Our pit furnace customers still take the lid off with the hall crane, which ties the crane up and puts people beside burning gas. I want a powered portal on floor rails that lifts the lid of a pit carburizing furnace and carries it aside, so the crane only loads. We supply it complete: lid with circulating fan (5.5 kW, 960 rpm) and gas fittings, collar round the mouth, track and supply lines. Think six a year.

The pit has a 3.0 m clear bore and runs at up to 950 °C. Rate the lift for 10 t, because lids stick, but keep the complete lid under 6.5 t so the hall crane can take it away for relining. Parked, lid and portal must be at least 3.5 m from the pit's centre. Lid off and parked within three minutes. Crane loads pass at 5 m, so stay below that with the lid up. From the pit's centre there's 5.5 m to the wall on the supply side and 9.5 m of free floor along the track. The rim must hold furnace gas at 10 mbar. The lid must stay level, mustn't sink if power fails, and mustn't travel half raised. 400 V three-phase, control cable, gas, nitrogen and cooling water arrive at the floor. A second portal should be able to take its supply from the same place later. A fitter must be able to climb up and inspect the drive.

We're steel fabricators. Our laser table takes 4 by 2 m and our lathe swings 280 mm. There's no money for dies or patterns at this volume. Works cost should stay under 180,000 euros.

---

**What 10 t and a 3 m mouth ask for**

The lift case is 10 t, or 98 kN. Shared by four hangers that is 24.5 kN each. A stiff lid can hang on two diagonal hangers, so I size each for 49 kN.

A lid that covers a 3.0 m bore and its seal comes out at 3.8 m across. To park its edge 3.5 m away, its centre must move at least 5.4 m. I take 6.0 m, which puts the edge at 4.1 m.

The fan's bolt is the lowest thing under the lid, 20 mm above the floor, and the furnace rim stands at 620. A lift of 800 leaves 200 mm between them.

**How far apart the rails stand**

The collar round the mouth reaches 2,590 mm from the centre, and the posts that guide the lid stand inside the side frames. A 5.6 m gauge would shorten the girders, but it would put these posts 15 mm into the collar. I take 6.0 m, which leaves 185 mm on each side.

The gearmotors point inward and reach to 2,338 mm from the centreline, while the collar's radius is 2,590. They therefore drive the two wheels at the end that leaves the furnace first, and never have to pass it.

**Keeping the lid level**

The fan occupies the lid's middle, so one central hoist is out. Four hydraulic cylinders would need synchronising and would put pressurised oil over burning gas. Four separately driven jacks need four motors and electronic matching, which works against the cost aim.

I use four 100 kN screw jacks, joined by shafts and two bevel gearboxes to one 7.5 kW brake motor. They cannot get out of step unless a shaft, coupling or gear fails.

- Force: 49.4 N m × 22 × 2π / 0.009 m × 0.24 efficiency gives about 180 kN, against 98 kN.
- Speed: 1,450 / 22 × 9 mm is 0.6 m/min.
- Holding: the Tr60 × 9 thread has a lead angle of about 3°, under the friction angle of some 6° for greased bronze, so it locks itself. The brake guards against vibration.
- Weakest section of a screw: the M36 × 3 hanger thread sees 49,000 / 820 mm² = 60 MPa, a fifth of C45's yield.

The same drive could also push down with 180 kN. The portal weighs about 7 t by estimate, so it would climb off its rails. Each hanger pin therefore runs in a slot with 40 mm of lost motion, and the lid seats by its own weight. A slack switch at each pin stops the drive.

**Girders deep enough to hide the drive**

With 49 kN at one jack, 1,050 mm from mid-span, a girder sees 49 × 1.95 × 4.05 / 6 = 64 kN m. Its section modulus is 2.7 million mm³, so the stress is 24 MPa, ignoring the knee braces. Strength doesn't set the 600 mm depth. It lets the cross beams, shafts and guards lie between the girders, below their tops.

Webs, 10 thick, are laser cut. The table takes 4 m, so each web is two lengths, and the seams of a pair lie 1.6 m apart. Flanges are sawn wide flat. Legs, sills and braces are stock hollow section in S355. Nearly all of it is sawing, cutting and welding, without dies.

Large weldments don't come out true to a millimetre. The lift frame and the knee braces therefore bolt on through slots and packs of 0 to 12 mm.

**Wheels within a 280 mm lathe**

Wheels are 276 over the flanges with a 250 tread, turned from 42CrMo4 bar. At about 17 t on the rails each carries some 42 kN on average. Over a 53 mm flat rail head that is 42,000 / (250 × 53) = 3.2 MPa, against about 5.6 MPa allowed by DIN 15070.

Two 0.75 kW gearmotors give 5.1 × 140 × 0.9 = 643 N m each, or 10.3 kN at the rails. Rolling and flange friction at 2 % ask for 3.3 kN. Each 22216 bearing carries about 21 kN, against a static rating above 200 kN.

The bearings sit in turned cartridges. With these drawn and the portal jacked up, the wheel set drops through slots in the cheeks, bearings included.

**Guiding a hanging lid**

On pins alone the lid would swing at every stop. Two arms reach from it to posts in the side frames. Rollers on two levels run on each post with 0.5 mm of play a side, set by eccentric collars. A bronze pad takes the push across the track.

The plug has 50 mm of play in the mouth. The buffers meet their stops 20 mm beyond the end position, so the lid still enters after an overrun. Floor cams trip slow-down and stop switches; an encoder isn't needed for two positions.

**Heat stopped by fibre, gas by oil**

One gasket can't do both jobs at 950 °C. A fibre rope on the mouth's brick ring, squeezed from 60 to 48 mm, stops the heat. A skirt dipping 85 mm into an oil trough stops the gas. The outer oil level can rise 70 mm before it spills, so the seal holds about 140 mm of oil, or 12 mbar when cold.

The lid is two plates with ribs between, cut in halves to suit the table. Its lining is 2.3 m³. Cast refractory at 2 t/m³ would weigh 4.6 t and break the lid's limit; fibre modules weigh 0.5 t. Throat and plug shell are stainless 304, the gas lances 310.

The fan motor is water-cooled at its lower end and has a long 80 mm shaft. I estimate its first critical speed near 1,900 rpm, still to be tested.

**Lines that follow two motions**

A mast beside the track takes cables and hoses up to a self-supporting drag chain, which ends on a tray at the bridge. A second chain drops to the lid. The mast has another post and arm for the next portal.

Motors, jacks, gearboxes, couplings, bearings, chains, valves and switchgear are bought. Travel is released only by the raised switch. Emergency stops, slack switches, overtravel switch and load monitor drop the contactors and shut the gas. The nitrogen valve opens on any loss of power.

**Order of erection and service**

Collar, brick, rope and oil come first, then rails and the finished lid. Side frames go onto the rails, then the guide arms, girders and knee braces. The lift frame is built beforehand and lowered between the girders in one piece. Pins, ladder, tray, mast, chains and wiring follow. Breakers and safety relay are reset from the floor.

**Check against the brief**

The landing and the fence with its gate switch and outside emergency stop, called for below, are not in the model that follows; both hold up its release.

- 10 t lift: the drive meets it by calculation, 180 kN against 98 kN; to be load tested. The load monitor must be set just above 10 t at that test, for good. The model's notes still set it a quarter over the lid's weight, about 7 t, which would stop the drive 3 t short of what a stuck lid may need. The price is that a caught lid trips it later; the collar's hold against that pull has to be worked out.
- Lid under 6.5 t: about 5.6 t estimated; to be weighed. How the hall crane reaches it isn't shown: the portal stands over it and travels only with the lid's flag at the raised switch. A way to free the lid and drive the portal clear must be worked out.
- Parked clearance: met, 4.1 m to the lid and 3.85 m along the track to the portal's buffers.
- Three minutes: met, 81 s up and about 50 s across.
- Under 5 m: met; mast 4.42 m, raised screws 4.40 m.
- Floor: met, 4.8 m to the side and 8.5 m along the track, which leaves 0.7 m and 1.0 m for the fence.
- 10 mbar: met by calculation with cold oil, 12 mbar. Some 120 K warmer, swollen and thinner, it holds only about 10, so its temperature and a higher trough wall have to be worked out.
- Level, no sinking, no half-raised travel: met by the shafts, thread and interlock; interlocks to be proved.
- 950 °C: to be tested, above all the bolt that holds the impeller. Its creep and the heat through lid and throat come first, by calculation.
- Supplies: met, by a mains and control plug and four G3/4 sockets on the mast. Second portal: prepared; its post and arm are there, but its inlets and lines must be added.
- Inspection: missed. From the ladder the drive can be looked at, but the nearest jack is over 2 m away, so work up there needs a mobile platform. A landing with guard rails, for use only with the lid parked and power, gas and nitrogen locked off, must lead from the ladder's head to the jacks, gearboxes and motor; its weight, and how a fitter on it stays clear of crane loads at 5 m, have to be worked out.
- Shop limits: met, lid halves 3.8 × 1.9 m and wheels 276 mm, with no dies or patterns.
- 180,000 euros: not costed; to be done before release, with landing and fence. The single lift motor, stock sections and bought drives serve it.

Two weak spots remain. The guide posts pass the collar with 185 mm between them, a place to be trapped, which only the beacon and emergency stops cover. A fence round pit and track must keep people out, with a gate switch that stops travel and lift but not fan and gas, and is reset from outside; it takes floor and money. Its line on the two sides whose floor isn't given, and a safety circuit of the gate's own, have to be worked out: the one safety relay drops fan and gas too. The emergency stops on the legs are then out of reach, so another must stand outside. With the lid raised, the lid's drag chain hangs close over the lid plate, so nothing may lie there until its loop is set higher, as it must be.

design.py (build123d, millimetres) builds the pieces and their assembly, and ends with product, the parts list, where each made piece names the folder of its shop programs. Its other words: bodies: what moves as one, the first standing still; joins: how the copies of a body hold; joints: a tree, each at 0 in the pose drawn; stops: copies that meet at the end of a range; loops: pins that close a linkage; couples: gears, screws, belts and cables; cables: drawn only; order: each copy with the way it comes from, and how far; show: about six seconds of the product at work; stands: false if it is held, hung or bolted down; mounted: what a wall, door or bench holds; carries: the load of its use; yearly: how many are made in a year; spec: the ratings, loads, sizes and flows of such a product; drives: what moves each axis; tools: tool points with their payload. Part 1 of 5:

FILE: design.py
"""Rail-travelling lid portal of a pit furnace: four screw jacks lift the lid, two gearmotors carry it aside."""
from math import cos, radians, sin, tan

from build123d import *


# Hollow sections are (width, depth, wall), pipes (diameter, wall), plates (length, width, thickness),
# rolled bands (inner radius, thickness, height), flat rings (inner radius, outer radius, thickness).

# ---- Fasteners
HEX = {8: (13, 5.3), 10: (16, 6.4), 12: (18, 7.5), 16: (24, 10), 20: (30, 12.5), 24: (36, 15)}  # ISO 4017: across flats, head
CLEAR = {5: 5.5, 6: 6.6, 8: 9, 10: 11, 12: 13.5, 16: 17.5, 20: 22, 24: 26}  # ISO 273 medium
COARSE = {5: 0.8, 6: 1, 8: 1.25, 10: 1.5, 12: 1.75, 16: 2, 20: 2.5, 24: 3}
BOLTS = {"Clip bolt": (16, 40), "Head bolt": (24, 45), "Cartridge bolt": (12, 40), "Gearmotor bolt": (12, 55), "Knee bolt": (16, 40),
         "Beam bolt": (20, 50), "Motor bolt": (10, 60), "Jack bolt": (16, 50), "Bevel bolt": (12, 35), "Fan bolt": (16, 45),
         "Impeller bolt": (24, 50), "Arm bolt": (16, 40), "Ladder bolt": (10, 20), "Bracket bolt": (12, 25), "Tray bolt": (10, 25),
         "Chain bolt": (10, 20), "Box bolt": (8, 12), "Flag bolt": (8, 20), "Earth bolt": (8, 12), "Guard bolt": (8, 12), "Clamp bolt": (8, 40)}
WASHERS = {"Small lock washer": (13, 19.5, 2.5), "Large lock washer": (17, 25.4, 3.4),  # wedge-lock pairs: bore, outside, thickness
           "Arm washer": (17, 30, 3), "Flag washer": (8.4, 16, 1.6), "Motor washer": (10.5, 20, 2), "Beam washer": (21, 37, 3)}  # ISO 7089
SHIM = 2  # each pack is made up from 0 to 4 at fitting, to take up the weldments' errors
PACKER, FLOAT = 6, 8  # between large weldments: packs of 0 to 12 with bolts to suit, and slots across them
END_CAP_T = 5
G34, G34_PITCH = 26.44, 1.814  # ISO 228 G3/4
G2, G2_PITCH = 59.61, 2.309  # ISO 228 G2
PIPE_THREAD_L = 14
VENT_D = 6  # lets the air out of a closed member while it is welded
LEAD_IN = 1
EDGE_BREAK = 0.5  # ground on the cut edges of large plates before painting, while small ones are tumbled

# ---- Axes
GAUGE = 6000
TRAVEL = 6000
LIFT = 800
FRAME_X = GAUGE / 2

# ---- Track
RAIL_HEAD, RAIL_H, RAIL_FOOT, RAIL_WEB, RAIL_TOE = 65, 75, 175, 38, 12  # DIN 536 A65
SOLE, SOLE_PITCH, SOLE_FIRST, SOLE_COUNT = (320, 150, 20), 1000, -2000, 11
CLIP_X, CLIP_H, SOLE_ANCHORS = 115, 22, [(-135, -52), (135, 52)]
RAIL_TOP = SOLE[2] + RAIL_H
STOP_Y = 2170  # 20 beyond the buffer: with that squeezed 8, the plug still has 22 of its play
STOP_BASE, STOP_FACE, STOP_RIB = (320, 400, 20), (200, 380, 20), (300, 360, 20)
RAIL_L = TRAVEL + 2 * STOP_Y - 40
CAM, CAM_L, CAM_FOOT, CAM_R = (76, 80, 5), 300, 80, 8  # a Z section: top, height, thickness
CAM_X, CAM_Y, CAM_HOLES, CAM_GAUGE, CAM_SETTING, SLOW_DOWN = 2850, 500, 200, 48, 40, 200

# ---- Wheel sets; u runs inboard along the axle from the middle of the wheel
WHEEL_D, WHEEL_FLANGE_D = 250, 276  # within the lathe's swing
WHEEL_W, TREAD_W, FLANK = 110, 80, 2
WHEEL_BORE, WHEEL_PRESS = 85, 0.08
WHEEL_Y = 1850
AXLE_Z = RAIL_TOP + WHEEL_D / 2
BEARING_BORE, BEARING_D, BEARING_W, BEARING_U = 80, 140, 33, 70  # 22216
JOURNAL_D, COLLAR_D, AXLE_END = 80.02, 100, 102  # m6
SPACER_BORE = 80.1
STUB_BORE, STUB_D, STUB_END = 50, 49.96, 186
WHEEL_KEY, STUB_KEY, SHAFT_KEY = (22, 14, 90, 9, 5.4), (14, 9, 70, 5.5, 3.8), (8, 7, 32, 4, 3.3)  # DIN 6885 A: b, h, l, t1, t2
STUB_KEY_U, STUB_SOCKET = 146, 78
SEAL_W = 12
SEAT_D, SPIGOT_PLAY, SPIGOT_L = 165, 0.1, 40
CARTRIDGE_D, CARTRIDGE_T, RELIEF_D = 230, 20, 120
COVER_T, PILOT_L = 8, 2  # a blind cartridge's cover comes off, so that a press sleeve reaches the inner ring
BLIND_T = CARTRIDGE_T - COVER_T
CARTRIDGE_BOLTS = (90, 176)  # up, and along the rail: clear of the cheek's slot
FORCING_HOLES = [(0, -99), (0, 99)]  # M10, to push a cartridge out
NIPPLE_D, NIPPLE_PITCH, NIPPLE_Z = 8, 1, 13.5  # DIN 71412 M8 x 1
GEAR_D, GEAR_L, GEAR_FLANGE_T, TRAVEL_RATIO = 160, 255, 15, 140

# ---- Side frames
SILL, SILL_L, SILL_TOP = (150, 250, 10), 3300, 410
LEG, LEG_Y = (150, 250, 10), 1275
TIE, TIE_TOP = (150, 150, 8), 2880
DIAGONAL, DIAGONAL_ANGLE = (100, 100, 6), 48
POST, POST_FOOT, POST_TOP = (150, 150, 8), 200, 2800
GUSSET, GUSSET_TOP = (500, 510, 20), 150
CHEEK_T, CHEEK_OUT, CHEEK_IN, CHEEK_DROP = 20, 200, 300, 115
HOUSING_H = SILL_TOP - AXLE_Z + CHEEK_DROP
ROOF = (SILL[0], 2 * CHEEK_OUT, 10)
BUFFER_PLATE = (SILL[0] + 2 * CHEEK_T, HOUSING_H, 20)
BUFFER_D, BUFFER_L, BUFFER_UP = 100, 80, 40
CHEEK_U = SILL[0] / 2 + CHEEK_T
CARTRIDGE_U, CHEEK_SLOT = CHEEK_U + SHIM, BEARING_D + 4
GIRDER_Z, GIRDER_H = 2950, 600
HEAD_PLATE, GIRDER_PAD, HEAD_X = (320, 270, 20), (320, 270, 30), 2925
HEAD_BOLTS = [(x, y) for x in (-45, -120) for y in (-90, 0, 90)]
LEG_TOP = GIRDER_Z - GIRDER_PAD[2] - HEAD_PLATE[2]
BAY_H = TIE_TOP - TIE[1] - SILL_TOP
INNER_X, OUTER_X = FRAME_X - LEG[0] / 2, FRAME_X + LEG[0] / 2
INNER_Y, OUTER_Y = LEG_Y - LEG[1] / 2, LEG_Y + LEG[1] / 2
HALF_START = DIAGONAL[0] / 2 / sin(radians(2 * DIAGONAL_ANGLE))
HALF_END = BAY_H / 2 / sin(radians(DIAGONAL_ANGLE))

# ---- Girders and knee braces
BOTTOM_FLANGE, TOP_FLANGE = (250, 15), (180, 15)
WEB_T, WEB_END, WEB_SPLICE, CREST_X, END_SLOPE = 10, 3055, 800, 2750, 35
WEB_Z, WEB_H = GIRDER_Z + BOTTOM_FLANGE[1], GIRDER_H - BOTTOM_FLANGE[1] - TOP_FLANGE[1]
END_H = WEB_H - (WEB_END - CREST_X) * tan(radians(END_SLOPE))
CAP_T, CAP_R, CAP_VENT = 10, 25, (12, 40)
BOX_Y = OUTER_Y - TOP_FLANGE[0] / 2
DIAPHRAGM, SNIPE, DIAPHRAGM_X = (140, WEB_H, 8), 25, (-2700, -1900, -1050, 0, 1050, 1900, 2700)
WEB_IN, WEB_OUT = BOX_Y - DIAPHRAGM[0] / 2 - WEB_T, BOX_Y + DIAPHRAGM[0] / 2 + WEB_T
LEDGER, LEDGER_L = (80, 150, 6), GAUGE
KNEE, KNEE_ANGLE, KNEE_Z = (100, 100, 6), 50, 940
KNEE_PLATE, KNEE_PAD, KNEE_BOLTS = (220, 200, 12), (220, 200, 20), (140, 150)
KNEE_STACK = KNEE_PLATE[2] + PACKER + KNEE_PAD[2]
KNEE_RISE = GIRDER_Z - KNEE_STACK - KNEE_Z

# ---- Lift
JACK_XY = 1050
BEAM, BEAM_GAP, BEAM_TOP = (100, 200, 8), 100, 3325
BEAM_PLATE, BEAM_PAD, BEAM_BOLTS = (440, 220, 20), (440, 190, 25), (370, 120)
BEAM_L = 2 * (WEB_IN - BEAM_PAD[2] - PACKER - BEAM_PLATE[2])
SPINE, SPINE_L = (140, 140, 8), 2 * (JACK_XY - BEAM_GAP / 2 - BEAM[0])
SEAT_T = 20
JACK_SEAT, JACK_SLOT, JACK_BOLTS = (380, 220, SEAT_T), 70, (320, 150)
JACK_BASE, JACK_D, JACK_H = (370, 200, 25), 190, 200
WORM_OFFSET, WORM_H, WORM_REACH, JACK_RATIO = 85, 90, 165, 22
THRUST, WORM_BEARING, NUT_RIM = (90, 120, 22), (28, 62, 17), 40
WORM_BEARING_Y = 82
SCREW_D, SCREW_LEAD, SCREW_L = 60, 9, 2705  # DIN 103 Tr60 x 9
HANGER_D, HANGER_PITCH, HANGER_L, HANGER_NUT_H = 36, 3, 100, 18  # M36 x 3
EYE_D, EYE_W, EYE_L, EYE_THREAD, EYE_NECK = 100, 28, 185, 55, 106  # the flat neck goes down between the lugs
BEVEL_X = JACK_XY - WORM_OFFSET
BEVEL_CASE, BEVEL_FOOT, BEVEL_BOLTS, BEVEL_NECK, BEVEL_REACH = 150, (220, 200, 15), (184, 164), 110, 170
BEVEL_SEAT, BEVEL_SHIFT = (360, 220, SEAT_T), 55
MOTOR_SEAT, MOTOR_FEET, MOTOR_H, MOTOR_REACH = (260, 280, SEAT_T), (178, 216), 132, 365  # IEC 60072 frame 132M
MOTOR_FOOT_T = 20
SHAFT_BORE, SHAFT_D, SHAFT_GAP, KEY_SETBACK = 28, 27.95, 20, 19
COUPLING_D, COUPLING_L, COUPLING_BOSS, SET_SCREWS = 65, 90, (54, 24), 64  # jaw coupling size 28
CLAWS, CLAW_L, SPIDER = 4, 17.5, (30, 9, 15)  # the spider's core, arms and thickness
MOTOR_SHAFT_L = BEVEL_X - BEVEL_REACH - MOTOR_REACH - 2 * SHAFT_GAP
JACK_SHAFT_L = JACK_XY - WORM_REACH - BEVEL_REACH - 2 * SHAFT_GAP
JACK_Z = BEAM_TOP + SEAT_T + SHIM
SHAFT_Z = JACK_Z + WORM_H
SPINE_Z = SHAFT_Z - MOTOR_H - SHIM - SEAT_T - SPINE[1] / 2
GUARD_R, GUARD_T, GUARD_LEG, GUARD_GAP = 48, 2, 102, 5
GUARD_POST, GUARD_BOLT_H, GUARD_SETBACK = (40, 90, 10), 70, 110

# ---- Motors: diameter over the fins, frame length, cowl length, shaft
# Lift and fan motors are ordered with special shafts: two ends of 28, and one long end of 80. Hot, and with its bearings' give,
# the fan's first critical speed is about 1900 rpm, twice its running speed
TRAVEL_MOTOR, LIFT_MOTOR, FAN_MOTOR = (160, 190, 100, 20), (260, 360, 120, 28), (310, 345, 100, 80)
FINS, TERMINAL_BOX, TERMINAL_TOP = 24, 0.44, 0.68  # the last two as shares of the diameter
FAN_FLANGE_D, FAN_FLANGE_T, FAN_PCD, FAN_SPIGOT = 400, 18, 350, 300  # IEC 60072 FF350
JACKET_H, JACKET_PORTS, JACKET_REACH = 50, 50, 200  # water cools the fan's lower bearing, shaft seal and flange
GUARD_END = BEVEL_X + BEVEL_SHIFT - BEVEL_SEAT[0] / 2 - GUARD_GAP
# Each guard's start and end along its shaft, and the level that its posts stand on
LEFT_GUARD = (LIFT_MOTOR[1] / 2 + GUARD_GAP, GUARD_END, SPINE_Z + SPINE[1] / 2)
RIGHT_GUARD = (LEFT_GUARD[0] + LIFT_MOTOR[2], *LEFT_GUARD[1:])
CROSS_GUARD = (BEVEL_NECK + GUARD_GAP, JACK_XY - JACK_SEAT[1] / 2 - GUARD_GAP, BEAM_TOP)

# ---- Furnace collar
COLLAR_PARTS, RING_PARTS = 6, 4
COLLAR_SHELL, THROAT, TROUGH_WALL = (2530, 10, 385), (1690, 10, 620), (1870, 10, 170)
DECK, HOOP, HOOP_PITCH, HOOP_COUNT = (THROAT[0] + THROAT[1], 2580, 15), (2540, 2590, 12), 95, 4
DECK_Z = COLLAR_SHELL[2] + DECK[2]
# The lid rests on the throat's rim. A rope on the mouth's lining stops the heat; oil in the trough stops the gas, up to 12 mbar
MOUTH_LINING, ROPE, ROPE_SQUEEZE, OIL_DEPTH = (1500, THROAT[0], 272), (1520, THROAT[0], 60), 12, 100
OIL_PIPE, OIL_PIPE_R, OIL_PIPE_ANGLE, OIL_PIPE_END = (33.7, 3.2), 100, -30, TROUGH_WALL[0]
OIL_PIPE_X, OIL_PIPE_Z = HOOP[1] + OIL_PIPE[0] / 2, DECK_Z + TROUGH_WALL[2] + OIL_PIPE[0] / 2

# ---- Lid
LID_R, LID_T, LID_Z = 1900, 25, THROAT[2]
LID_TOP = LID_Z + LID_T
LID_RIM = (1780, 1885, 25)
PLUG_PLAY, SKIRT_GAP = 50, 15
SKIRT, PLUG_SHELL = (1780, 10, LID_Z - DECK_Z - SKIRT_GAP), (THROAT[0] - PLUG_PLAY - 10, 10, 220)
HUB, RIB_H, RIB_T, RIB_COUNT = (320, 10), 130, 25, 8
FLOOR_R, FLOOR_T = PLUG_SHELL[0], 15
WELD_SLOT, WELD_SLOT_RADII = (100, 18), (680, 1000, 1320)  # the floor is slot-welded to the ribs
FLOOR_Z, PLUG_Z, SHOULDER_LEVEL = LID_Z - RIB_H - FLOOR_T, 170, MOUTH_LINING[2] + ROPE[2] - ROPE_SQUEEZE
FLOOR_TOP = FLOOR_Z + FLOOR_T
MODULE_RINGS = ((200, 6), (520, 12), (840, 18), (1160, 24), (1470, 30))  # radius and number of the lining's modules
YOKE, YOKE_NUT, YOKE_DEPTH, ANCHOR_L, ANCHOR_FOOT = (220, 36, 3), (18, 10), 60, 80, (60, 3)
SHAFT_SLEEVE, SHAFT_HOLE = (100, 5), 90
NOZZLE, NOZZLE_H, PORT_HOLE, PORT_BORE, LANCE_COLLAR = (60.3, 3.6), 70, 68, 53, (80, 10)  # a lance may stand 9 off its nozzle's middle
NOZZLE_TOP = LID_TOP + NOZZLE_H
STOOL = (FAN_SPIGOT / 2, 215, 25)
IMPELLER_D, IMPELLER_H, IMPELLER_Z, IMPELLER_BORE = 900, 110, 35, 70
IMPELLER_HUB = IMPELLER_H  # the blades join the hub over their whole height, so that the hot disc doesn't dish
IMPELLER_BOLT, IMPELLER_TAP_L = BOLTS["Impeller bolt"][0], 45  # the impeller hangs on this bolt in the furnace's heat
GASKET_T = 2  # squeezed from 2.5
FAN_Z = LID_TOP + STOOL[2] + GASKET_T
FAN_REACH = FAN_Z - IMPELLER_Z - IMPELLER_H + IMPELLER_HUB - 11
LUG, LUG_R, LUG_GAP, LUG_HOLE = (240, 120, 20), 60, 29, 41
LOST_MOTION = 40  # the pins run on in slots, so the lid lies by its own weight and the screws never push it
SLACK_POST, SLACK_GAP, SLACK_RISE, SLACK_SHIFT = (160, 80, 15), 5, 15, 5  # a switch opens when its pin has sunk about 15
PIN_BORE, PIN_D, PIN_HEAD, PIN_L = 40, 39.9, (52, 8), 110
CIRCLIP_GROOVE, CIRCLIP_T, GROOVE_W = 37.5, 1.75, 1.85  # DIN 471 for a shaft of 40
GROOVE_Z = 2 * LUG[2] + LUG_GAP + 1.5
PIN_Z = LID_TOP + LUG[1]
MAIN, MAIN_R, MAIN_Z, MAIN_STEP, MAIN_FIRST, MAIN_COUNT = (140, 4), 1200, 860, 30, 35, 8
MAIN_CAP_D, MAIN_CAP_T = 156, 12
SADDLE, SADDLE_SPREAD = (100, 175, 20), 200
LANCE, LANCE_HOLE, LANCE_L = (33.7, 3.2), 34, 650
PORT_R, VALVE_ANGLE = 730, 120
STACK, STACK_X, STACK_Z, STACK_H, STACK_R, STACK_RUN = (48.3, 3.2), 125, 265, 480, 50, 100
EXHAUST, EXHAUST_RISE, EXHAUST_R, EXHAUST_RUN = NOZZLE, 320, 150, 130
ORIFICE = (20, 66, 5)  # 12 m3/h of gas leave 3 mbar under the lid
BURNER_L, IGNITER_H, IGNITER_OFF = 150, 270, 12  # the cup slows the jet to 1.5 m/s, and the spark stands in its mouth
SOCKET, BIG_SOCKET = (60, 25), (90, 35)
PROBE_D, PROBE_HEAD_Z = 20, 90
STAND_POST, STAND_H, STAND_SPREAD = (60, 60, 5), 880, 470
PANEL, PANEL_X, PANEL_Z = (680, 500, 12), 450, 1300
LID_BOX_X, LID_BOX_Z = 275, 1290

# ---- Lid guides
ARM, ARM_START, ARM_END, ARM_MITRE = (250, 150, 8), 1540, 2741, 45
ARM_PAD, ARM_FOOT, ARM_PAD_X = (360, 270, 25), (360, 270, 15), 1580
ARM_SETTING = 10
ARM_BOLTS = [(x, y) for x in (-130, 0, 130) for y in (-105, 105)]
ARM_Z = LID_TOP + ARM_PAD[2] + ARM_FOOT[2] + ARM[0] / 2
ROLLER_PLATE, ROLLER_PAD, NUT_WINDOW = (420, 320, 20), (84, 64, 25), 54
ROLLER_D, ROLLER_W, ROLLER_STANDOFF, ROLLER_PLAY, ROLLER_THREAD = 72, 29, 0.7, 0.5, (24, 1.5)  # KRE72
ECCENTRIC, ECCENTRIC_HOLE, STUD_L, STUD_THREAD_L, ROLLER_NUT = (27.97, 22), 28, 49.4, 25, (36, 12)  # the collar is 28 h9 in H7
ROLLERS = (320, POST[1] + ROLLER_D + 2 * ROLLER_PLAY)
SLIDE_PAD, SLIDE_SCREWS, SINK_D = (200, 100, 12), 140, 17.92  # ISO 10642 M8
FLAG, FLAG_Y, FLAG_FOOT, FLAG_R = (134, 100, 5), 135, 62, 8
FLAG_SLOTS, FLAG_SETTING = [(20, -25), (20, 25)], 20
FLAG_START = FLAG_Y + FLAG[2] - FLAG_FOOT

# ---- Ladder
LADDER_X, LADDER_W, LADDER_FOOT = -3370, 450, 290
STILE, LOOP_R, LOOP_Z, LOOP_END = (35, 3), 200, 3600, 3000
CAP_SQUEEZE = 0.8
RUNG_D, RUNG_HOLE, RUNG_FIRST, RUNG_PITCH, RUNG_COUNT = 22, 22, 520, 315, 9
STAY_Z, STAY_R, FOOT_STAY_Z, TOP_STAY_Z, TOP_STAY_L = (1000, 2160), 35, 330, 3040, 100
LADDER_PAD, LADDER_PLATE, LADDER_BOLTS = (100, 50, 12), (100, 50, 10), 66
LADDER_STACK = LADDER_PAD[2] + LADDER_PLATE[2]
STAY_RUN, STAY_HOOK = -FRAME_X - LADDER_X, (LADDER_W - LEG[1]) / 2 - LADDER_STACK
FOOT_STAY_L = -OUTER_X - LADDER_STACK - LADDER_X

# ---- Chain tray
OUTRIGGER, OUTRIGGER_TIP, OUTRIGGER_Y, TRAY_Z = (80, 80, 5), 3820, 1300, 3160
TRAY_STRUT, STRUT_RISE, STRUT_ANGLE = (60, 60, 4), 340, 45
BRACKET_PAD, BRACKET_PLATE, BRACKET_BOLTS = (160, 110, 15), (160, 110, 12), 122
BRACKET_STACK = BRACKET_PAD[2] + BRACKET_PLATE[2]
OUTRIGGER_L = OUTRIGGER_TIP - WEB_END - CAP_T - BRACKET_STACK
TRAY_X, TRAY_W, TRAY_L, TRAY_LIP, TRAY_T, TRAY_R = 3580, 440, 3200, 56, 4, 6
NOSE_D, NOSE_OUT = 60, 15  # the chain rolls off over this

# ---- Drag chains; a chain's shape is the turn at each pin, from its fixed end
LINK_PITCH, LINK_W, LINK_H, LINK_T, LINK_PIN, LINK_PLAY = 250, 300, 90, 6, 24, 0.5
CHAIN_FOOT, CHAIN_FOOT_T, CHAIN_FOOT_Y, CHAIN_BOLTS, CHAIN_LANE = 50, 8, 150, 210, 32
CHAIN_PAD = (280, 80, 15)
POWER, CONTROL, HOSE, LEAD, WIRE = 16, 12, 20, 7, 4  # diameters
LINES = (HOSE, HOSE, HOSE, HOSE, CONTROL, POWER)  # along +x: water back, water in, nitrogen, gas, and the cables
LANES = [(k - 2.5) * CHAIN_LANE for k in range(len(LINES))]
HOSE_LANES = LANES[1:-1]  # about the middle of the four hoses
HOSE_CLAMP, CLAMP_BOLTS, CLAMP_PAD, CLAMP_OUT = (180, 30, 15), 150, (260, 40, 12), 170  # one half of a clamp
MAST_CLAMP_Z, GIRDER_CLAMP_X, HOSE_Y, STAND_CLAMP_Z = (2450, 3150, 3850), (950, 1800, 2650), 1520, 1250
TRAVEL_TURNS = [0] * 12 + [3, 3, 3, 3, 4, 21, 29, 29, 29, 29, 27] + [0] * 3
LIFT_TURNS = [0] * 7 + [45] * 4
LIFT_CHAIN_X = 610

# ---- Mast
MAST, MAST_X, MAST_Y, MAST_TOP = (400, 400, 10), 4400, 5660, 4320
MAST_BASE, MAST_CAP = (800, 1900, 25), (430, 430, 12)
MAST_ANCHORS = [(x, y) for x in (-330, 330) for y in range(-850, 851, 340)]  # M24
DUCT, DUCT_SPREAD = (150, 150, 8), 1500
DUCT_IN, DUCT_OUT, DUCT_HOLE, DUCT_LANES = 1900, 4180, 24, (-20, 20)
DUCT_L = MAST_TOP - MAST_BASE[2]
MAST_HEAD, MAST_HEAD_L = (180, 100, 6), 1700
MAST_ARM, MAST_ARM_L = (100, 100, 5), 920
MAST_BRACE, MAST_BRACE_RISE = (50, 50, 4), 600
SUPPLY_PANEL, SUPPLY_Z, SUPPLY_BOX_UP = (900, 320, 12), 1170, 45
INLET_SHELF, INLET_Z, INLETS = ((DUCT_SPREAD - DUCT[1] - MAST[1]) / 2, 100, 12), 1650, [(x, 0) for x in range(-135, 136, 90)]
CONNECTOR, CONNECTOR_AT = (68, 60, 60), (-370, 18)
BEACON_AT, GAS_BORE = (-370, 124), 20
MAST_EARTH, LID_EARTH, EARTH_PAD, EARTH_PAD_X, LUG_T, LUG_L = (-380, -72), (347, 1470), (50, 50, 15), 2720, 1.5, 26

# ---- Electrics: enclosures are (length, height, depth, glands at each end)
SWITCH_BOX, SMALL_BOX = (800, 420, 200, 9), (450, 300, 150, 7)
SWITCH_BOX_X, SWITCH_BOX_Z = 2100, 3280  # behind the far girder
BOX_WALL, BOX_BOSS, BOX_CORNER, BOX_FIXING, BOX_TERMINALS = 2, 12, 12, 45, 100
GLAND_PITCH, GLAND_Z, GLAND_BORE, GLAND_L = 36, 32, 17, 25
BOX_BAR = (780, 50, 15)
ROW_RAIL, LONG_RAIL, SHORT_RAIL, RAIL_END, DIN_W, DIN_H, DEVICE_ROW = 480, 370, 270, 10, 35, 7.5, 90  # EN 60715 35 x 7.5
TERMINALS, CONTACTOR, BREAKER = (34, 56, 42), (45, 78, 90), (45, 90, 80)  # width, height, depth
POWER_SUPPLY, SAFETY_RELAY, REMOTE_IO = (40, 120, 115), (45, 100, 115), (110, 100, 75)
LOAD_MONITOR, LID_IO, BURNER_CONTROL = (45, 90, 115), (110, 100, 75), (60, 100, 90)
DEVICE_PAD, DEVICE_SHIFT, DEVICE_SCREWS = (180, 60, 10), 30, 90
SWITCH, STOP_BOX, STOP_Z, DEVICE_GRIP = (118, 40, 40), (68, 68, 55), 1400, 8
COMB, COMB_X = (340, 70, 8), (-2400, -1400, -400, 1300)
SWITCH_HEAD, OVERTRAVEL = (SWITCH[0] - SWITCH[1]) / 2, 20  # the sensing head is one end of the switch
SLACK_SEAT = (LUG[1] + SLACK_RISE - SWITCH_HEAD - SLACK_POST[0] / 2, (SWITCH[1] - SLACK_POST[1]) / 2)
RISER_COMB, RISER_X, RISERS = (130, 70, 8), 835, (-36, 0, 36)
CABLE_EYE, POST_EYE_X, LEG_EYE_X = (50, 44, 10), 2898, 2963
POST_EYE_Z, LEG_EYE_Z, STOP_EYE_Z = (520, 1350, 2300), (2500, 1800, 1100), 800
BUSH_BORE, BUSH_FLANGE, BUSH_L = 20.6, 29, 10


# ======================================================================== Shapes that several pieces share
ON = (Align.CENTER, Align.CENTER, Align.MIN)
UNDER = (Align.CENTER, Align.CENTER, Align.MAX)
X, Y, Z = Vector(1, 0, 0), Vector(0, 1, 0), Vector(0, 0, 1)
BOTH = (-1, 1)


def four(a, b, x=0, y=0):
    return [(x + i * a / 2, y + j * b / 2) for i in BOTH for j in BOTH]


def two(a, x=0, y=0):
    return [(x + i * a / 2, y) for i in BOTH]


def polar(r, angle):
    return (r * cos(radians(angle)), r * sin(radians(angle)))


def plate(size, *holes):
    """A rectangular plate on z = 0; holes are (diameter, places)."""
    with BuildPart() as part:
        with BuildSketch():
            Rectangle(size[0], size[1])
            for d, places in holes:
                with Locations(*places):
                    Circle(d / 2, mode=Mode.SUBTRACT)
        extrude(amount=size[2])
    return part.part


def dressed(blank, edges=None):
    """A plate with its cut edges broken: the outline of both faces, or only the edges named."""
    edges = edges or [edge for face in blank.faces().filter_by(Plane.XY) for edge in face.outer_wire().edges()]
    with BuildPart() as part:
        add(blank)
        chamfer([part.edges().sort_by_distance(edge @ 0.5)[0] for edge in edges], EDGE_BREAK)
    return part.part


def dressed_rim(blank):
    """Both edges of the outer arc are broken; the welded edges stay as cut."""
    return dressed(blank, blank.edges().filter_by(GeomType.CIRCLE).group_by(SortBy.RADIUS)[-1])


def dressed_top(blank):
    """Both upper arcs of a ring's part are broken."""
    return dressed(blank, blank.edges().filter_by(GeomType.CIRCLE).group_by(Axis.Z)[-1])


def slotted(size, d, places, length, angle=0):
    """A plate whose bolts can move so far."""
    with BuildPart() as part:
        with BuildSketch():
            Rectangle(size[0], size[1])
            with Locations(*places):
                SlotCenterToCenter(length, d, rotation=angle, mode=Mode.SUBTRACT)
        extrude(amount=size[2])
    return part.part


def trapezoid(size, top):
    with BuildPart() as part:
        with BuildSketch():
            Polygon((0, 0), (size[0], 0), (top, size[1]), (0, size[1]), align=None)
        extrude(amount=size[2])
    return part.part


def sniped(size):
    """A stiffener whose corners clear the welds that pass it."""
    with BuildPart() as part:
        with BuildSketch() as outline:
            Rectangle(size[0], size[1])
            chamfer(outline.vertices(), SNIPE)
        extrude(amount=size[2])
    return part.part


def mitre(z, angle):
    return Plane((0, 0, z), z_dir=(-sin(radians(angle)), 0, cos(radians(angle))))


def hollow_section(size, length, start=0, end=0, vent=False):
    """An EN 10219 section along z about its middle, with a mitre at either end."""
    w, h, wall = size
    with BuildPart() as part:
        with BuildSketch():
            RectangleRounded(w, h, 2 * wall)
            RectangleRounded(w - 2 * wall, h - 2 * wall, wall, mode=Mode.SUBTRACT)
        extrude(amount=length / 2 + w, both=True)
        split(bisect_by=mitre(-length / 2, start), keep=Keep.TOP)
        split(bisect_by=mitre(length / 2, end), keep=Keep.BOTTOM)
        if vent:
            with Locations(Plane((0, h / 2, -length / 4), z_dir=Y)):
                Hole(VENT_D / 2, 2 * wall)
    return part.part


def strut(size, rise, angle):
    """A brace from an upright face to a level one."""
    return hollow_section(size, rise / sin(radians(angle)), angle, angle - 90, vent=True)


def end_cap(size, slant=0):
    """Closes a hollow section, flush with its outside."""
    with BuildPart() as part:
        with BuildSketch():
            RectangleRounded(size[0] / cos(radians(slant)), size[1], 2 * size[2])
            Circle(VENT_D / 2, mode=Mode.SUBTRACT)
        extrude(amount=END_CAP_T)
    return part.part


def flat_bar(size, length):
    with BuildPart() as part:
        Box(*size, length)
    return part.part


def ring(bore, d, length):
    with BuildPart() as part:
        Cylinder(d / 2, length, align=ON)
        if bore:
            Hole(bore / 2)
    return part.part


def pipe(size, length):
    return ring(size[0] - 2 * size[1], size[0], length)


def band(size, parts):
    """One of so many parts of a ring: inner radius, width, height."""
    with BuildPart() as part:
        with BuildSketch(Plane.XZ):
            with Locations((size[0], 0)):
                Rectangle(size[1], size[2], align=Align.MIN)
        revolve(axis=Axis.Z, revolution_arc=360 / parts)
    return part.part


def sector(size, parts):
    return band((size[0], size[1] - size[0], size[2]), parts)


def turned(profile):
    """A profile of (diameter, z), revolved about z."""
    with BuildPart() as part:
        with BuildSketch(Plane.XZ):
            with BuildLine():
                Polyline(*[(d / 2, z) for d, z in profile], close=True)
            make_face()
        revolve(axis=Axis.Z)
    return part.part


def hexagon(across, height, z=0):
    with BuildPart() as part:
        with BuildSketch(Plane.XY.offset(z)):
            RegularPolygon(across / 2, 6, major_radius=False)
        extrude(amount=height)
    return part.part


def key_seat(key, d, z):
    """The floor of a keyway on the +x side of a shaft along z."""
    return Plane((d / 2 - key[3], 0, z), x_dir=Z, z_dir=X)


def parallel_key(key, plane=Plane.XY):
    with BuildPart() as part:
        with BuildSketch(plane):
            SlotOverall(key[2], key[0])
        extrude(amount=key[1])
    return part.part


def hub_keyway(key, bore, z0, z1):
    with BuildPart() as part:
        with Locations((0, 0, z0)):
            Box(bore / 2 + key[4], key[0], z1 - z0, align=(Align.MIN, Align.CENTER, Align.MIN))
    return part.part


def outside(d, z0, z1, edge=LEAD_IN):
    """A turned diameter with both edges broken, from z1 down to z0."""
    return [(d - 2 * edge, z1), (d, z1 - edge), (d, z0 + edge), (d - 2 * edge, z0)]


def inside(d, z0, z1, edge=LEAD_IN):
    return [(d + 2 * edge, z1), (d, z1 - edge), (d, z0 + edge), (d + 2 * edge, z0)]


def chain_pins(turns, heading):
    """Each pin of a drag chain as (y, z, heading of the link that starts there), from the first pin."""
    y, z, pins = 0, 0, []
    for turn in turns:
        heading += turn
        pins.append((y, z, heading))
        y, z = y + LINK_PITCH * cos(radians(heading)), z + LINK_PITCH * sin(radians(heading))
    return pins


# ---- Sizes that follow from the chains
DUCT_Y = MAST_Y - DUCT_SPREAD / 2
TRAVEL_PINS, LIFT_PINS = chain_pins(TRAVEL_TURNS, 180), chain_pins(LIFT_TURNS, 270)
TRAVEL_CHAIN = Vector(TRAY_X, DUCT_Y - CHAIN_FOOT_Y, TRAY_Z + TRAY_T + CHAIN_FOOT - TRAVEL_PINS[-1][1])
LIFT_CHAIN = Vector(LIFT_CHAIN_X, -SPINE[0] / 2 - CHAIN_PAD[2] - CHAIN_FOOT, SPINE_Z - CHAIN_FOOT_Y)
TOW_Y = TRAVEL_CHAIN.Y + TRAVEL_PINS[-1][0] + CHAIN_FOOT_Y
PANEL_Y = LIFT_CHAIN.Y + LIFT_PINS[-1][0] + CHAIN_FOOT
TOW_Z = LIFT_CHAIN.Z + LIFT_PINS[-1][1] + CHAIN_FOOT_Y
MAST_ARM_TOP = TRAVEL_CHAIN.Z - CHAIN_FOOT - CHAIN_PAD[2]

# ---- Turned profiles, as (diameter, z) from the upper end down
WHEEL_RIM = outside(WHEEL_FLANGE_D, -WHEEL_W / 2, WHEEL_W / 2, 2)
WHEEL_TREAD = [(WHEEL_FLANGE_D, TREAD_W / 2 + FLANK), (WHEEL_D, TREAD_W / 2), (WHEEL_D, -TREAD_W / 2), (WHEEL_FLANGE_D, -TREAD_W / 2 - FLANK)]
WHEEL_HOLE = inside(WHEEL_BORE, -WHEEL_W / 2, WHEEL_W / 2)
AXLE_SEATS = [(JOURNAL_D - 2, AXLE_END), (JOURNAL_D, AXLE_END - 2), (JOURNAL_D, WHEEL_W / 2 - 1),
              (WHEEL_BORE - 2, WHEEL_W / 2 - 1), (WHEEL_BORE + WHEEL_PRESS, WHEEL_W / 2 - 4), (WHEEL_BORE + WHEEL_PRESS, -WHEEL_W / 2),
              *outside(COLLAR_D, -BEARING_U, -WHEEL_W / 2),
              (JOURNAL_D, -BEARING_U), (JOURNAL_D, 2 - AXLE_END), (JOURNAL_D - 2, -AXLE_END)]
AXLE_STUB = [(STUB_D - 2 * LEAD_IN, STUB_END), (STUB_D, STUB_END - LEAD_IN), (STUB_D, AXLE_END)]
SPACER_OUTSIDE, SPACER_HOLE = outside(COLLAR_D, WHEEL_W / 2, BEARING_U), inside(SPACER_BORE, WHEEL_W / 2, BEARING_U, 0.5)
SHOULDER_Z = BEARING_U + BEARING_W - CARTRIDGE_U
CARTRIDGE_SPIGOT = [(SEAT_D - SPIGOT_PLAY, 0), *outside(SEAT_D - SPIGOT_PLAY, -SPIGOT_L, 0)[2:]]
CARTRIDGE_SEAT = [(RELIEF_D, SHOULDER_Z), (BEARING_D, SHOULDER_Z), *inside(BEARING_D, -SPIGOT_L, 0)[2:]]
BLIND_OUTSIDE, DRIVE_OUTSIDE = ([*outside(CARTRIDGE_D, 0, t), *CARTRIDGE_SPIGOT] for t in (BLIND_T, CARTRIDGE_T))
BLIND_HOLE, DRIVE_HOLE = ([*inside(RELIEF_D, 0, t, 0.5)[:2], *CARTRIDGE_SEAT] for t in (BLIND_T, CARTRIDGE_T))
COVER_OUTSIDE = [*outside(CARTRIDGE_D, 0, COVER_T), (RELIEF_D - SPIGOT_PLAY, 0), *outside(RELIEF_D - SPIGOT_PLAY, -PILOT_L, 0, 0.5)[2:]]
PIN_OUTSIDE = [*outside(PIN_D, 0, PIN_L)[:2], (PIN_D, 0), *outside(PIN_HEAD[0], -PIN_HEAD[1], 0)]
PIN_GROOVE = [(PIN_D, GROOVE_Z + GROOVE_W), (CIRCLIP_GROOVE, GROOVE_Z + GROOVE_W), (CIRCLIP_GROOVE, GROOVE_Z), (PIN_D, GROOVE_Z)]

# ---- Hole patterns of the lid
RING_ANGLES = list(range(MAIN_FIRST, MAIN_FIRST + 360, MAIN_STEP))
LANCE_ANGLES, PROBE_ANGLES = RING_ANGLES[:MAIN_COUNT], RING_ANGLES[MAIN_COUNT:]
RING_PORTS = [polar(MAIN_R, a) for a in RING_ANGLES]
GAS_PORTS = [polar(PORT_R, VALVE_ANGLE), polar(PORT_R, VALVE_ANGLE + 180)]
ANCHORS = [Rot(0, 0, (k + 0.5) * 360 / count) * Pos(r, 0) for r, count in MODULE_RINGS for k in range(count)]
FAN_BOLTS = [polar(FAN_PCD / 2, a) for a in range(45, 360, 90)]


# ======================================================================== Track
def make_rail():
    foot, web, head = RAIL_FOOT / 2, RAIL_WEB / 2, RAIL_HEAD / 2
    with BuildPart() as part:
        with BuildSketch() as section:
            Polygon((0, 0), (foot, 0), (foot, RAIL_TOE), (foot - 22, RAIL_TOE), (web, 22), (web, 42), (head, 50), (head, RAIL_H), (0, RAIL_H), align=None)
            mirror(about=Plane.YZ)
            fillet([v for v in section.vertices().group_by(Axis.Y)[-1] if abs(v.X) > 1], 6)
        extrude(amount=RAIL_L / 2, both=True)
    return part.part


def make_sole_plate():
    return dressed(plate(SOLE, (16, two(2 * CLIP_X)), (CLEAR[12], SOLE_ANCHORS)))


def make_rail_clip():
    heel = RAIL_FOOT / 2 - CLIP_X
    with BuildPart() as part:
        with BuildSketch(Plane.XZ):
            Polygon((heel, 0), (26, 0), (22, CLIP_H), (heel - 14, CLIP_H), (heel - 18, RAIL_TOE), (heel, RAIL_TOE), align=None)
        extrude(amount=30, both=True)
        Hole(CLEAR[16] / 2)
    return part.part


def make_stop_base():
    return dressed(plate(STOP_BASE, (CLEAR[20], four(STOP_BASE[0] - 70, STOP_BASE[1] - 200))))


def make_stop_face():
    return dressed(plate(STOP_FACE))


def make_stop_rib():
    return dressed(trapezoid(STOP_RIB, 40))


def make_floor_cam():
    """Its flat top is a full target for the switch 10 above it; the slots set where the portal stops."""
    top, height, t = CAM
    with BuildPart() as part:
        with BuildSketch(Plane.XZ) as section:
            Polygon((-CAM_FOOT, 0), (t, 0), (t, height - t), (top, height - t), (top, height), (0, height), (0, t), (-CAM_FOOT, t), align=None)
            for x, z, r in ((0, t, CAM_R), (t, 0, CAM_R + t), (t, height - t, CAM_R), (0, height, CAM_R + t)):
                fillet(section.vertices().sort_by_distance((x, z, 0))[0], r)
        extrude(amount=CAM_L / 2, both=True)
        with BuildSketch():
            with Locations(*[(-CAM_GAUGE, s * CAM_HOLES / 2) for s in BOTH]):
                SlotCenterToCenter(CAM_SETTING, CLEAR[10], rotation=90)
        extrude(amount=t, mode=Mode.SUBTRACT)
    return part.part


# ======================================================================== Side frames
def make_sill():
    return hollow_section(SILL, SILL_L)


def make_leg():
    return hollow_section(LEG, LEG_TOP - SILL_TOP, vent=True)


def make_side_tie():
    return hollow_section(TIE, 2 * INNER_Y, vent=True)


def make_diagonal():
    return hollow_section(DIAGONAL, 2 * HALF_END, DIAGONAL_ANGLE - 90, DIAGONAL_ANGLE - 90, vent=True)


def make_half_diagonal():
    return hollow_section(DIAGONAL, HALF_END - HALF_START, 2 * DIAGONAL_ANGLE - 90, DIAGONAL_ANGLE - 90, vent=True)


def make_guide_post():
    return hollow_section(POST, POST_TOP - POST_FOOT)


def make_post_cap():
    return end_cap(POST)


def make_leg_gusset():
    return dressed(trapezoid(GUSSET, GUSSET_TOP))


def make_head_plate():
    return dressed(plate(HEAD_PLATE, (CLEAR[24], HEAD_BOLTS)))


def wheel_cheek(seat):
    """Open below, so that a wheel set drops out with its bearings once the cartridges are drawn."""
    top = SILL_TOP - AXLE_Z
    with BuildPart() as part:
        with BuildSketch():
            Polygon((-CHEEK_IN, -30), (-140, -CHEEK_DROP), (CHEEK_OUT, -CHEEK_DROP), (CHEEK_OUT, top), (-CHEEK_IN, top), align=None)
            Rectangle(CHEEK_SLOT, CHEEK_DROP, align=(Align.CENTER, Align.MAX), mode=Mode.SUBTRACT)
        extrude(amount=CHEEK_T)
        Hole(seat / 2)
        with GridLocations(*CARTRIDGE_BOLTS[::-1], 2, 2):
            Hole(12 / 2)
    return part.part


def make_wheel_cheek():
    blank = wheel_cheek(SEAT_D)
    return dressed(blank, blank.edges().filter_by(GeomType.LINE).filter_by(Plane.XY))


def make_housing_roof():
    return plate(ROOF)


def make_buffer_plate():
    """Closes the wheel housing; its lower edge, 10 above the rail, pushes aside what lies there."""
    return dressed(plate(BUFFER_PLATE, (16, [(0, BUFFER_UP)])))


def make_buffer():
    return turned([(0, BUFFER_L), (BUFFER_D - 25, BUFFER_L), (BUFFER_D - 8, BUFFER_L - 12), (BUFFER_D, 0), (16, 0), (16, -18), (0, -18)])


# ======================================================================== Wheel sets
def make_wheel():
    with BuildPart() as part:
        add(turned(WHEEL_RIM[:2] + WHEEL_TREAD + WHEEL_RIM[2:] + WHEEL_HOLE[::-1]))
        add(hub_keyway(WHEEL_KEY, WHEEL_BORE, -WHEEL_W / 2, WHEEL_W / 2), mode=Mode.SUBTRACT)
    return part.part


def make_idler_axle():
    with BuildPart() as part:
        add(turned([(0, AXLE_END), *AXLE_SEATS, (0, -AXLE_END)]))
        add(parallel_key(WHEEL_KEY, key_seat(WHEEL_KEY, WHEEL_BORE, 0)), mode=Mode.SUBTRACT)
    return part.part


def make_drive_axle():
    with BuildPart() as part:
        add(turned([(0, STUB_END), *AXLE_STUB, *AXLE_SEATS, (0, -AXLE_END)]))
        add(parallel_key(WHEEL_KEY, key_seat(WHEEL_KEY, WHEEL_BORE, 0)), mode=Mode.SUBTRACT)
        add(parallel_key(STUB_KEY, key_seat(STUB_KEY, STUB_BORE, STUB_KEY_U)), mode=Mode.SUBTRACT)
    return part.part


def make_axle_spacer():
    return turned(SPACER_OUTSIDE + SPACER_HOLE[::-1])


def cartridge(rim, hole, forcing=10):
    with BuildPart() as part:
        add(turned(rim + hole[::-1]))
        with GridLocations(*CARTRIDGE_BOLTS, 2, 2):
            Hole(CLEAR[12] / 2)
        with Locations(*FORCING_HOLES):
            Hole(forcing / 2)
    return part.part


def make_cartridge_shim():
    with BuildPart() as part:
        add(ring(SEAT_D + 1, CARTRIDGE_D, SHIM))
        with GridLocations(*CARTRIDGE_BOLTS, 2, 2):
            Hole(CLEAR[12] / 2)
    return part.part


def make_blind_cartridge():
    return cartridge(BLIND_OUTSIDE, BLIND_HOLE)


def make_cartridge_cover():
    """Closes a blind cartridge, on flange sealant and under the cartridge's own bolts, and carries the grease nipple."""
    return cartridge(COVER_OUTSIDE, [(NIPPLE_D, COVER_T), (NIPPLE_D, -PILOT_L)], CLEAR[10])


def make_drive_cartridge():
    with BuildPart() as part:
        add(cartridge(DRIVE_OUTSIDE, DRIVE_HOLE))
        with Locations(Plane((CARTRIDGE_D / 2, 0, NIPPLE_Z), z_dir=X)):
            Hole((NIPPLE_D - NIPPLE_PITCH) / 2, CARTRIDGE_D / 2)
            Hole(NIPPLE_D / 2, NIPPLE_D)
    return part.part


def make_wheel_bearing_inner():
    """The inner ring with its two rows of barrel rollers."""
    half = [(BEARING_BORE, 0), (100, 0), (100, 3), (120, 2), (124.9, 9), (126.9, 15), (104, 15)]
    return turned(half + [(d, BEARING_W - z) for d, z in half[::-1]])


def make_wheel_bearing_outer():
    half = [(BEARING_D, 0), (120.1, 0), (120.1, 2), (125, 9), (127, 15)]
    return turned(half + [(d, BEARING_W - z) for d, z in half[::-1]])


def make_wheel_seal():
    return turned([(BEARING_D, 0), (BEARING_D, SEAL_W), (BEARING_D - 6, SEAL_W), (BEARING_D - 6, 3), (COLLAR_D + 8, 3),
                   (COLLAR_D + 6, 9), (COLLAR_D, 9), (COLLAR_D, 7), (COLLAR_D + 3, 0)])


def make_grease_nipple():
    with BuildPart() as part:
        add(turned([(0, 10.5), (3.2, 10.5), (6.5, 7.9), (6.5, 6.8), (4.9, 5.8), (4.9, 0), (NIPPLE_D, 0), (NIPPLE_D, -5.5), (0, -5.5)]))
        add(hexagon(9, 3))
    return part.part


# ======================================================================== Bought motors; z runs from the drive end to the cowl
def motor_frame(motor):
    """Finned frame with end shields, bearing seats, terminal box and vented cowl."""
    d, length, cowl, shaft = motor
    shield = d / 10
    with BuildPart() as part:
        with BuildSketch():
            Circle(0.43 * d)
            with PolarLocations(0.445 * d, FINS):
                Rectangle(0.1 * d, d / 50)
        extrude(amount=length)
        with Locations((0, 0, length - shield)):
            Cylinder(d / 2, shield + cowl, align=ON)
        fillet(part.edges().sort_by(Axis.Z)[-1], 6)
        with Locations((0, 0, length / 2)):
            Box(TERMINAL_TOP * d, TERMINAL_BOX * d, TERMINAL_BOX * d, align=(Align.MIN, Align.CENTER, Align.CENTER))
        add(turned([(0, 4), (2 * shaft, 4), (2 * shaft, shield), (0.78 * d, shield), (0.78 * d, length - shield),
                    (2 * shaft, length - shield), (2 * shaft, length - 4), (0, length - 4)]), mode=Mode.SUBTRACT)
        with Locations((0, 0, length)):
            Cylinder(d / 2 - 3, cowl - 3, align=ON, mode=Mode.SUBTRACT)
        Hole(shaft / 2 + 1)
        with BuildSketch(Plane.XY.offset(length + cowl)):
            with PolarLocations(0.3 * d, 12):
                Rectangle(0.22 * d, 0.06 * d)
        extrude(amount=-4, mode=Mode.SUBTRACT)
    return part.part


def motor_stator(motor):
    """Lamination pack and end windings."""
    d, length = motor[:2]
    half = [(0.78 * d, 0.25 * d), (0.7 * d, 0.25 * d), (0.68 * d, 0.14 * d), (0.52 * d, 0.14 * d), (0.5 * d, 0.25 * d), (0.47 * d, 0.25 * d)]
    return turned(half + [(size, length - z) for size, z in half[::-1]])


def motor_bearing(motor):
    return ring(motor[3], 2 * motor[3], motor[0] / 10 - 4)


def motor_rotor(motor, front, back, braked=True):
    """Shaft, cage, brake disc and cooling fan."""
    d, length, cowl, shaft = motor
    half = [(shaft + 6, d / 10 + 0.1), (shaft + 6, 0.24 * d), (0.47 * d - 1, 0.24 * d)]
    half.insert(0, (shaft - 0.05, half[0][1]))
    with BuildPart() as part:
        add(turned([(0, -front), (shaft - 0.05, -front), *half, *[(size, length - z) for size, z in half[::-1]], (shaft - 0.05, back), (0, back)]))
        if braked:
            with Locations((0, 0, length + 0.3)):
                Cylinder(0.3 * d, 8, align=ON)
        with Locations((0, 0, length + cowl - 30)):
            Cylinder(0.4 * d, 3, align=ON)
            with PolarLocations(0.25 * d, 6):
                Box(0.28 * d, 3, 20, align=ON)
    return part.part


def motor_brake(motor):
    """Magnet body and armature plate, standing on the rear shield round the disc."""
    d, length, _, shaft = motor
    return turned([(0.78 * d, length), (0.78 * d, length + 55), (shaft + 12, length + 55), (shaft + 12, length + 8.6), (0.64 * d, length + 8.6), (0.64 * d, length)])


def make_travel_gear_case():
    with BuildPart() as part:
        add(turned([(75.1, -PILOT_L), (RELIEF_D - SPIGOT_PLAY, -PILOT_L), (RELIEF_D - SPIGOT_PLAY, 0), (CARTRIDGE_D, 0), (CARTRIDGE_D, GEAR_FLANGE_T),
                    (GEAR_D - 20, GEAR_FLANGE_T), (GEAR_D - 20, 70), (GEAR_D, 80), (GEAR_D, GEAR_L), (30, GEAR_L), (30, GEAR_L - 15),
                    (130, GEAR_L - 15), (130, 90), (75.1, 90)]))
        with GridLocations(*CARTRIDGE_BOLTS, 2, 2):
            Hole(CLEAR[12] / 2)
    return part.part


def make_travel_gear_output():
    """The hollow output shaft with three stages of carriers and planets."""
    with BuildPart() as part:
        add(turned([(STUB_BORE + 2, 0), (75, 0), (75, 90.1), (124, 90.1), (124, 102), (0, 102), (0, STUB_SOCKET), (STUB_BORE, STUB_SOCKET), (STUB_BORE, 1)]))
        add(hub_keyway(STUB_KEY, STUB_BORE, 0, STUB_SOCKET), mode=Mode.SUBTRACT)
        for z in (102, 148, 194):
            with Locations((0, 0, z)):
                with PolarLocations(37.5, 3):
                    Cylinder(27, 34, align=ON)
            with Locations((0, 0, z + 34)):
                add(ring(30, 110, 12 - 0.1 * (z > 190)))
    return part.part


def make_travel_rotor():
    return motor_rotor(TRAVEL_MOTOR, GEAR_L - 104, TRAVEL_MOTOR[1] + TRAVEL_MOTOR[2] - 8)

def make_lift_motor():
    with BuildPart() as part:
        add(motor_frame(LIFT_MOTOR))
        with BuildSketch(Plane.XY.offset(LIFT_MOTOR[1] / 2)):
            Polygon((70, -MOTOR_H), (130, -MOTOR_H), (130, MOTOR_FOOT_T - MOTOR_H), (92, MOTOR_FOOT_T - MOTOR_H), (84, -68), (70, -80), align=None)
            mirror(about=Plane.YZ)
        extrude(amount=110, both=True)
        with Locations(Plane((0, -MOTOR_H, LIFT_MOTOR[1] / 2), x_dir=Z, z_dir=Y)):
            with GridLocations(*MOTOR_FEET, 2, 2):
                Cylinder(12 / 2, MOTOR_FOOT_T + 1, align=ON, mode=Mode.SUBTRACT)
    return part.part


def make_lift_rotor():
    middle = LIFT_MOTOR[1] / 2
    with BuildPart() as part:
        add(motor_rotor(LIFT_MOTOR, MOTOR_REACH - middle, MOTOR_REACH + middle))
        for s in BOTH:
            add(parallel_key(SHAFT_KEY, key_seat(SHAFT_KEY, SHAFT_BORE, middle + s * (MOTOR_REACH - KEY_SETBACK))))
    return part.part


def make_fan_motor():
    """A wall between the two hose tails sends the water all round the jacket."""
    d = FAN_MOTOR[0]
    with BuildPart() as part:
        add(motor_frame(FAN_MOTOR))
        add(turned([(200, -5), (FAN_SPIGOT - 2, -5), (FAN_SPIGOT - 0.2, -4), (FAN_SPIGOT - 0.2, 0), (FAN_FLANGE_D, 0), (FAN_FLANGE_D, FAN_FLANGE_T),
                    (d, FAN_FLANGE_T), (d, FAN_FLANGE_T + JACKET_H), (250, FAN_FLANGE_T + JACKET_H), (250, FAN_FLANGE_T), (200, FAN_FLANGE_T)]))
        with BuildSketch(Plane.XY.offset(10)):
            Circle(d / 2 - 7)
            Circle(d / 2 - 25, mode=Mode.SUBTRACT)
            Rectangle(10, d, align=(Align.CENTER, Align.MIN), mode=Mode.SUBTRACT)
        extrude(amount=JACKET_H, mode=Mode.SUBTRACT)
        with Locations(*[Plane((s * JACKET_PORTS / 2, JACKET_REACH, FAN_FLANGE_T + JACKET_H / 2), z_dir=Y) for s in BOTH]):
            Cylinder(HOSE / 2, JACKET_REACH - d / 2 + 6, align=UNDER)
            Hole(6, JACKET_REACH - d / 2 + 16)
        with Locations(*FAN_BOLTS):
            Hole(CLEAR[16] / 2, FAN_FLANGE_T + 1)
    return part.part


def make_fan_rotor():
    """The long shaft ends in a square that drives the impeller."""
    square = IMPELLER_HUB - 11
    with BuildPart() as part:
        add(motor_rotor(FAN_MOTOR, FAN_REACH - square, FAN_MOTOR[1] + FAN_MOTOR[2] - 8, braked=False))
        with BuildSketch(Plane.XY.offset(-FAN_REACH)):
            RegularPolygon(IMPELLER_BORE / 2 - 0.05, 4)
        extrude(amount=square)
        with Locations((0, 0, -FAN_REACH)):
            Hole(IMPELLER_BOLT / 2, IMPELLER_TAP_L)
    return part.part


def make_impeller():
    with BuildPart() as part:
        with Locations((0, 0, IMPELLER_H)):
            Cylinder(IMPELLER_D / 2, 8, align=UNDER)
            Cylinder(60, IMPELLER_HUB, align=UNDER)
        with PolarLocations(IMPELLER_D / 2 - 200, 8):
            Box(390, 8, IMPELLER_H, align=ON)
        with BuildSketch(Plane.XY.offset(IMPELLER_H)):
            RegularPolygon(IMPELLER_BORE / 2, 4)
        extrude(amount=10 - IMPELLER_HUB, mode=Mode.SUBTRACT)
        Hole(CLEAR[IMPELLER_BOLT] / 2)
    return part.part


# ======================================================================== Girders and knee braces
def make_bottom_flange():
    return flat_bar(BOTTOM_FLANGE, 2 * CREST_X)


def make_flange_end():
    """Butt-welded to the bottom flange beside the leg, where the bending moment is least."""
    return flat_bar(BOTTOM_FLANGE, OUTER_X - CREST_X)


def make_top_flange():
    return flat_bar(TOP_FLANGE, 2 * CREST_X)


def web(splice):
    with BuildPart() as part:
        with BuildSketch() as outline:
            Polygon((splice, 0), (WEB_END, 0), (WEB_END, END_H), (CREST_X, WEB_H), (splice, WEB_H), align=None)
            fillet(outline.vertices().group_by(Axis.X)[-1].sort_by(Axis.Y)[-1], CAP_R)
        extrude(amount=WEB_T)
    return part.part


def make_long_web():
    return web(-WEB_SPLICE)


def make_short_web():
    return web(WEB_SPLICE)


def make_diaphragm():
    return sniped(DIAPHRAGM)


def make_girder_cap():
    crest = Vector(CREST_X - WEB_END, WEB_H)
    knuckle = Vector(CAP_T, END_H + CAP_T * tan(radians(90 - END_SLOPE) / 2))
    with BuildPart() as part:
        with BuildSketch(Plane.XZ) as section:
            Polygon((0, 0), (CAP_T, 0), knuckle, crest + Vector(polar(CAP_T, 90 - END_SLOPE)), crest, (0, END_H), align=None)
            fillet(section.vertices().sort_by_distance((0, END_H, 0))[0], CAP_R)
            fillet(section.vertices().sort_by_distance(knuckle)[0], CAP_R + CAP_T)
        extrude(amount=TOP_FLANGE[0] / 2, both=True)
        chamfer([edge for edge in part.edges().filter_by(Plane.XZ) if edge.length > 2 * CAP_T], EDGE_BREAK)
        with Locations(Plane((0, 0, CAP_VENT[1]), z_dir=X)):
            Hole(CAP_VENT[0] / 2)
    return part.part


def make_ledger():
    return hollow_section(LEDGER, LEDGER_L)


def make_ledger_cap():
    return end_cap(LEDGER)


def make_girder_pad():
    return dressed(plate(GIRDER_PAD, (24, HEAD_BOLTS)))


def make_knee_brace():
    return strut(KNEE, KNEE_RISE, KNEE_ANGLE)


def make_knee_plate():
    return slotted(KNEE_PLATE, CLEAR[16], four(*KNEE_BOLTS), FLOAT, 90)
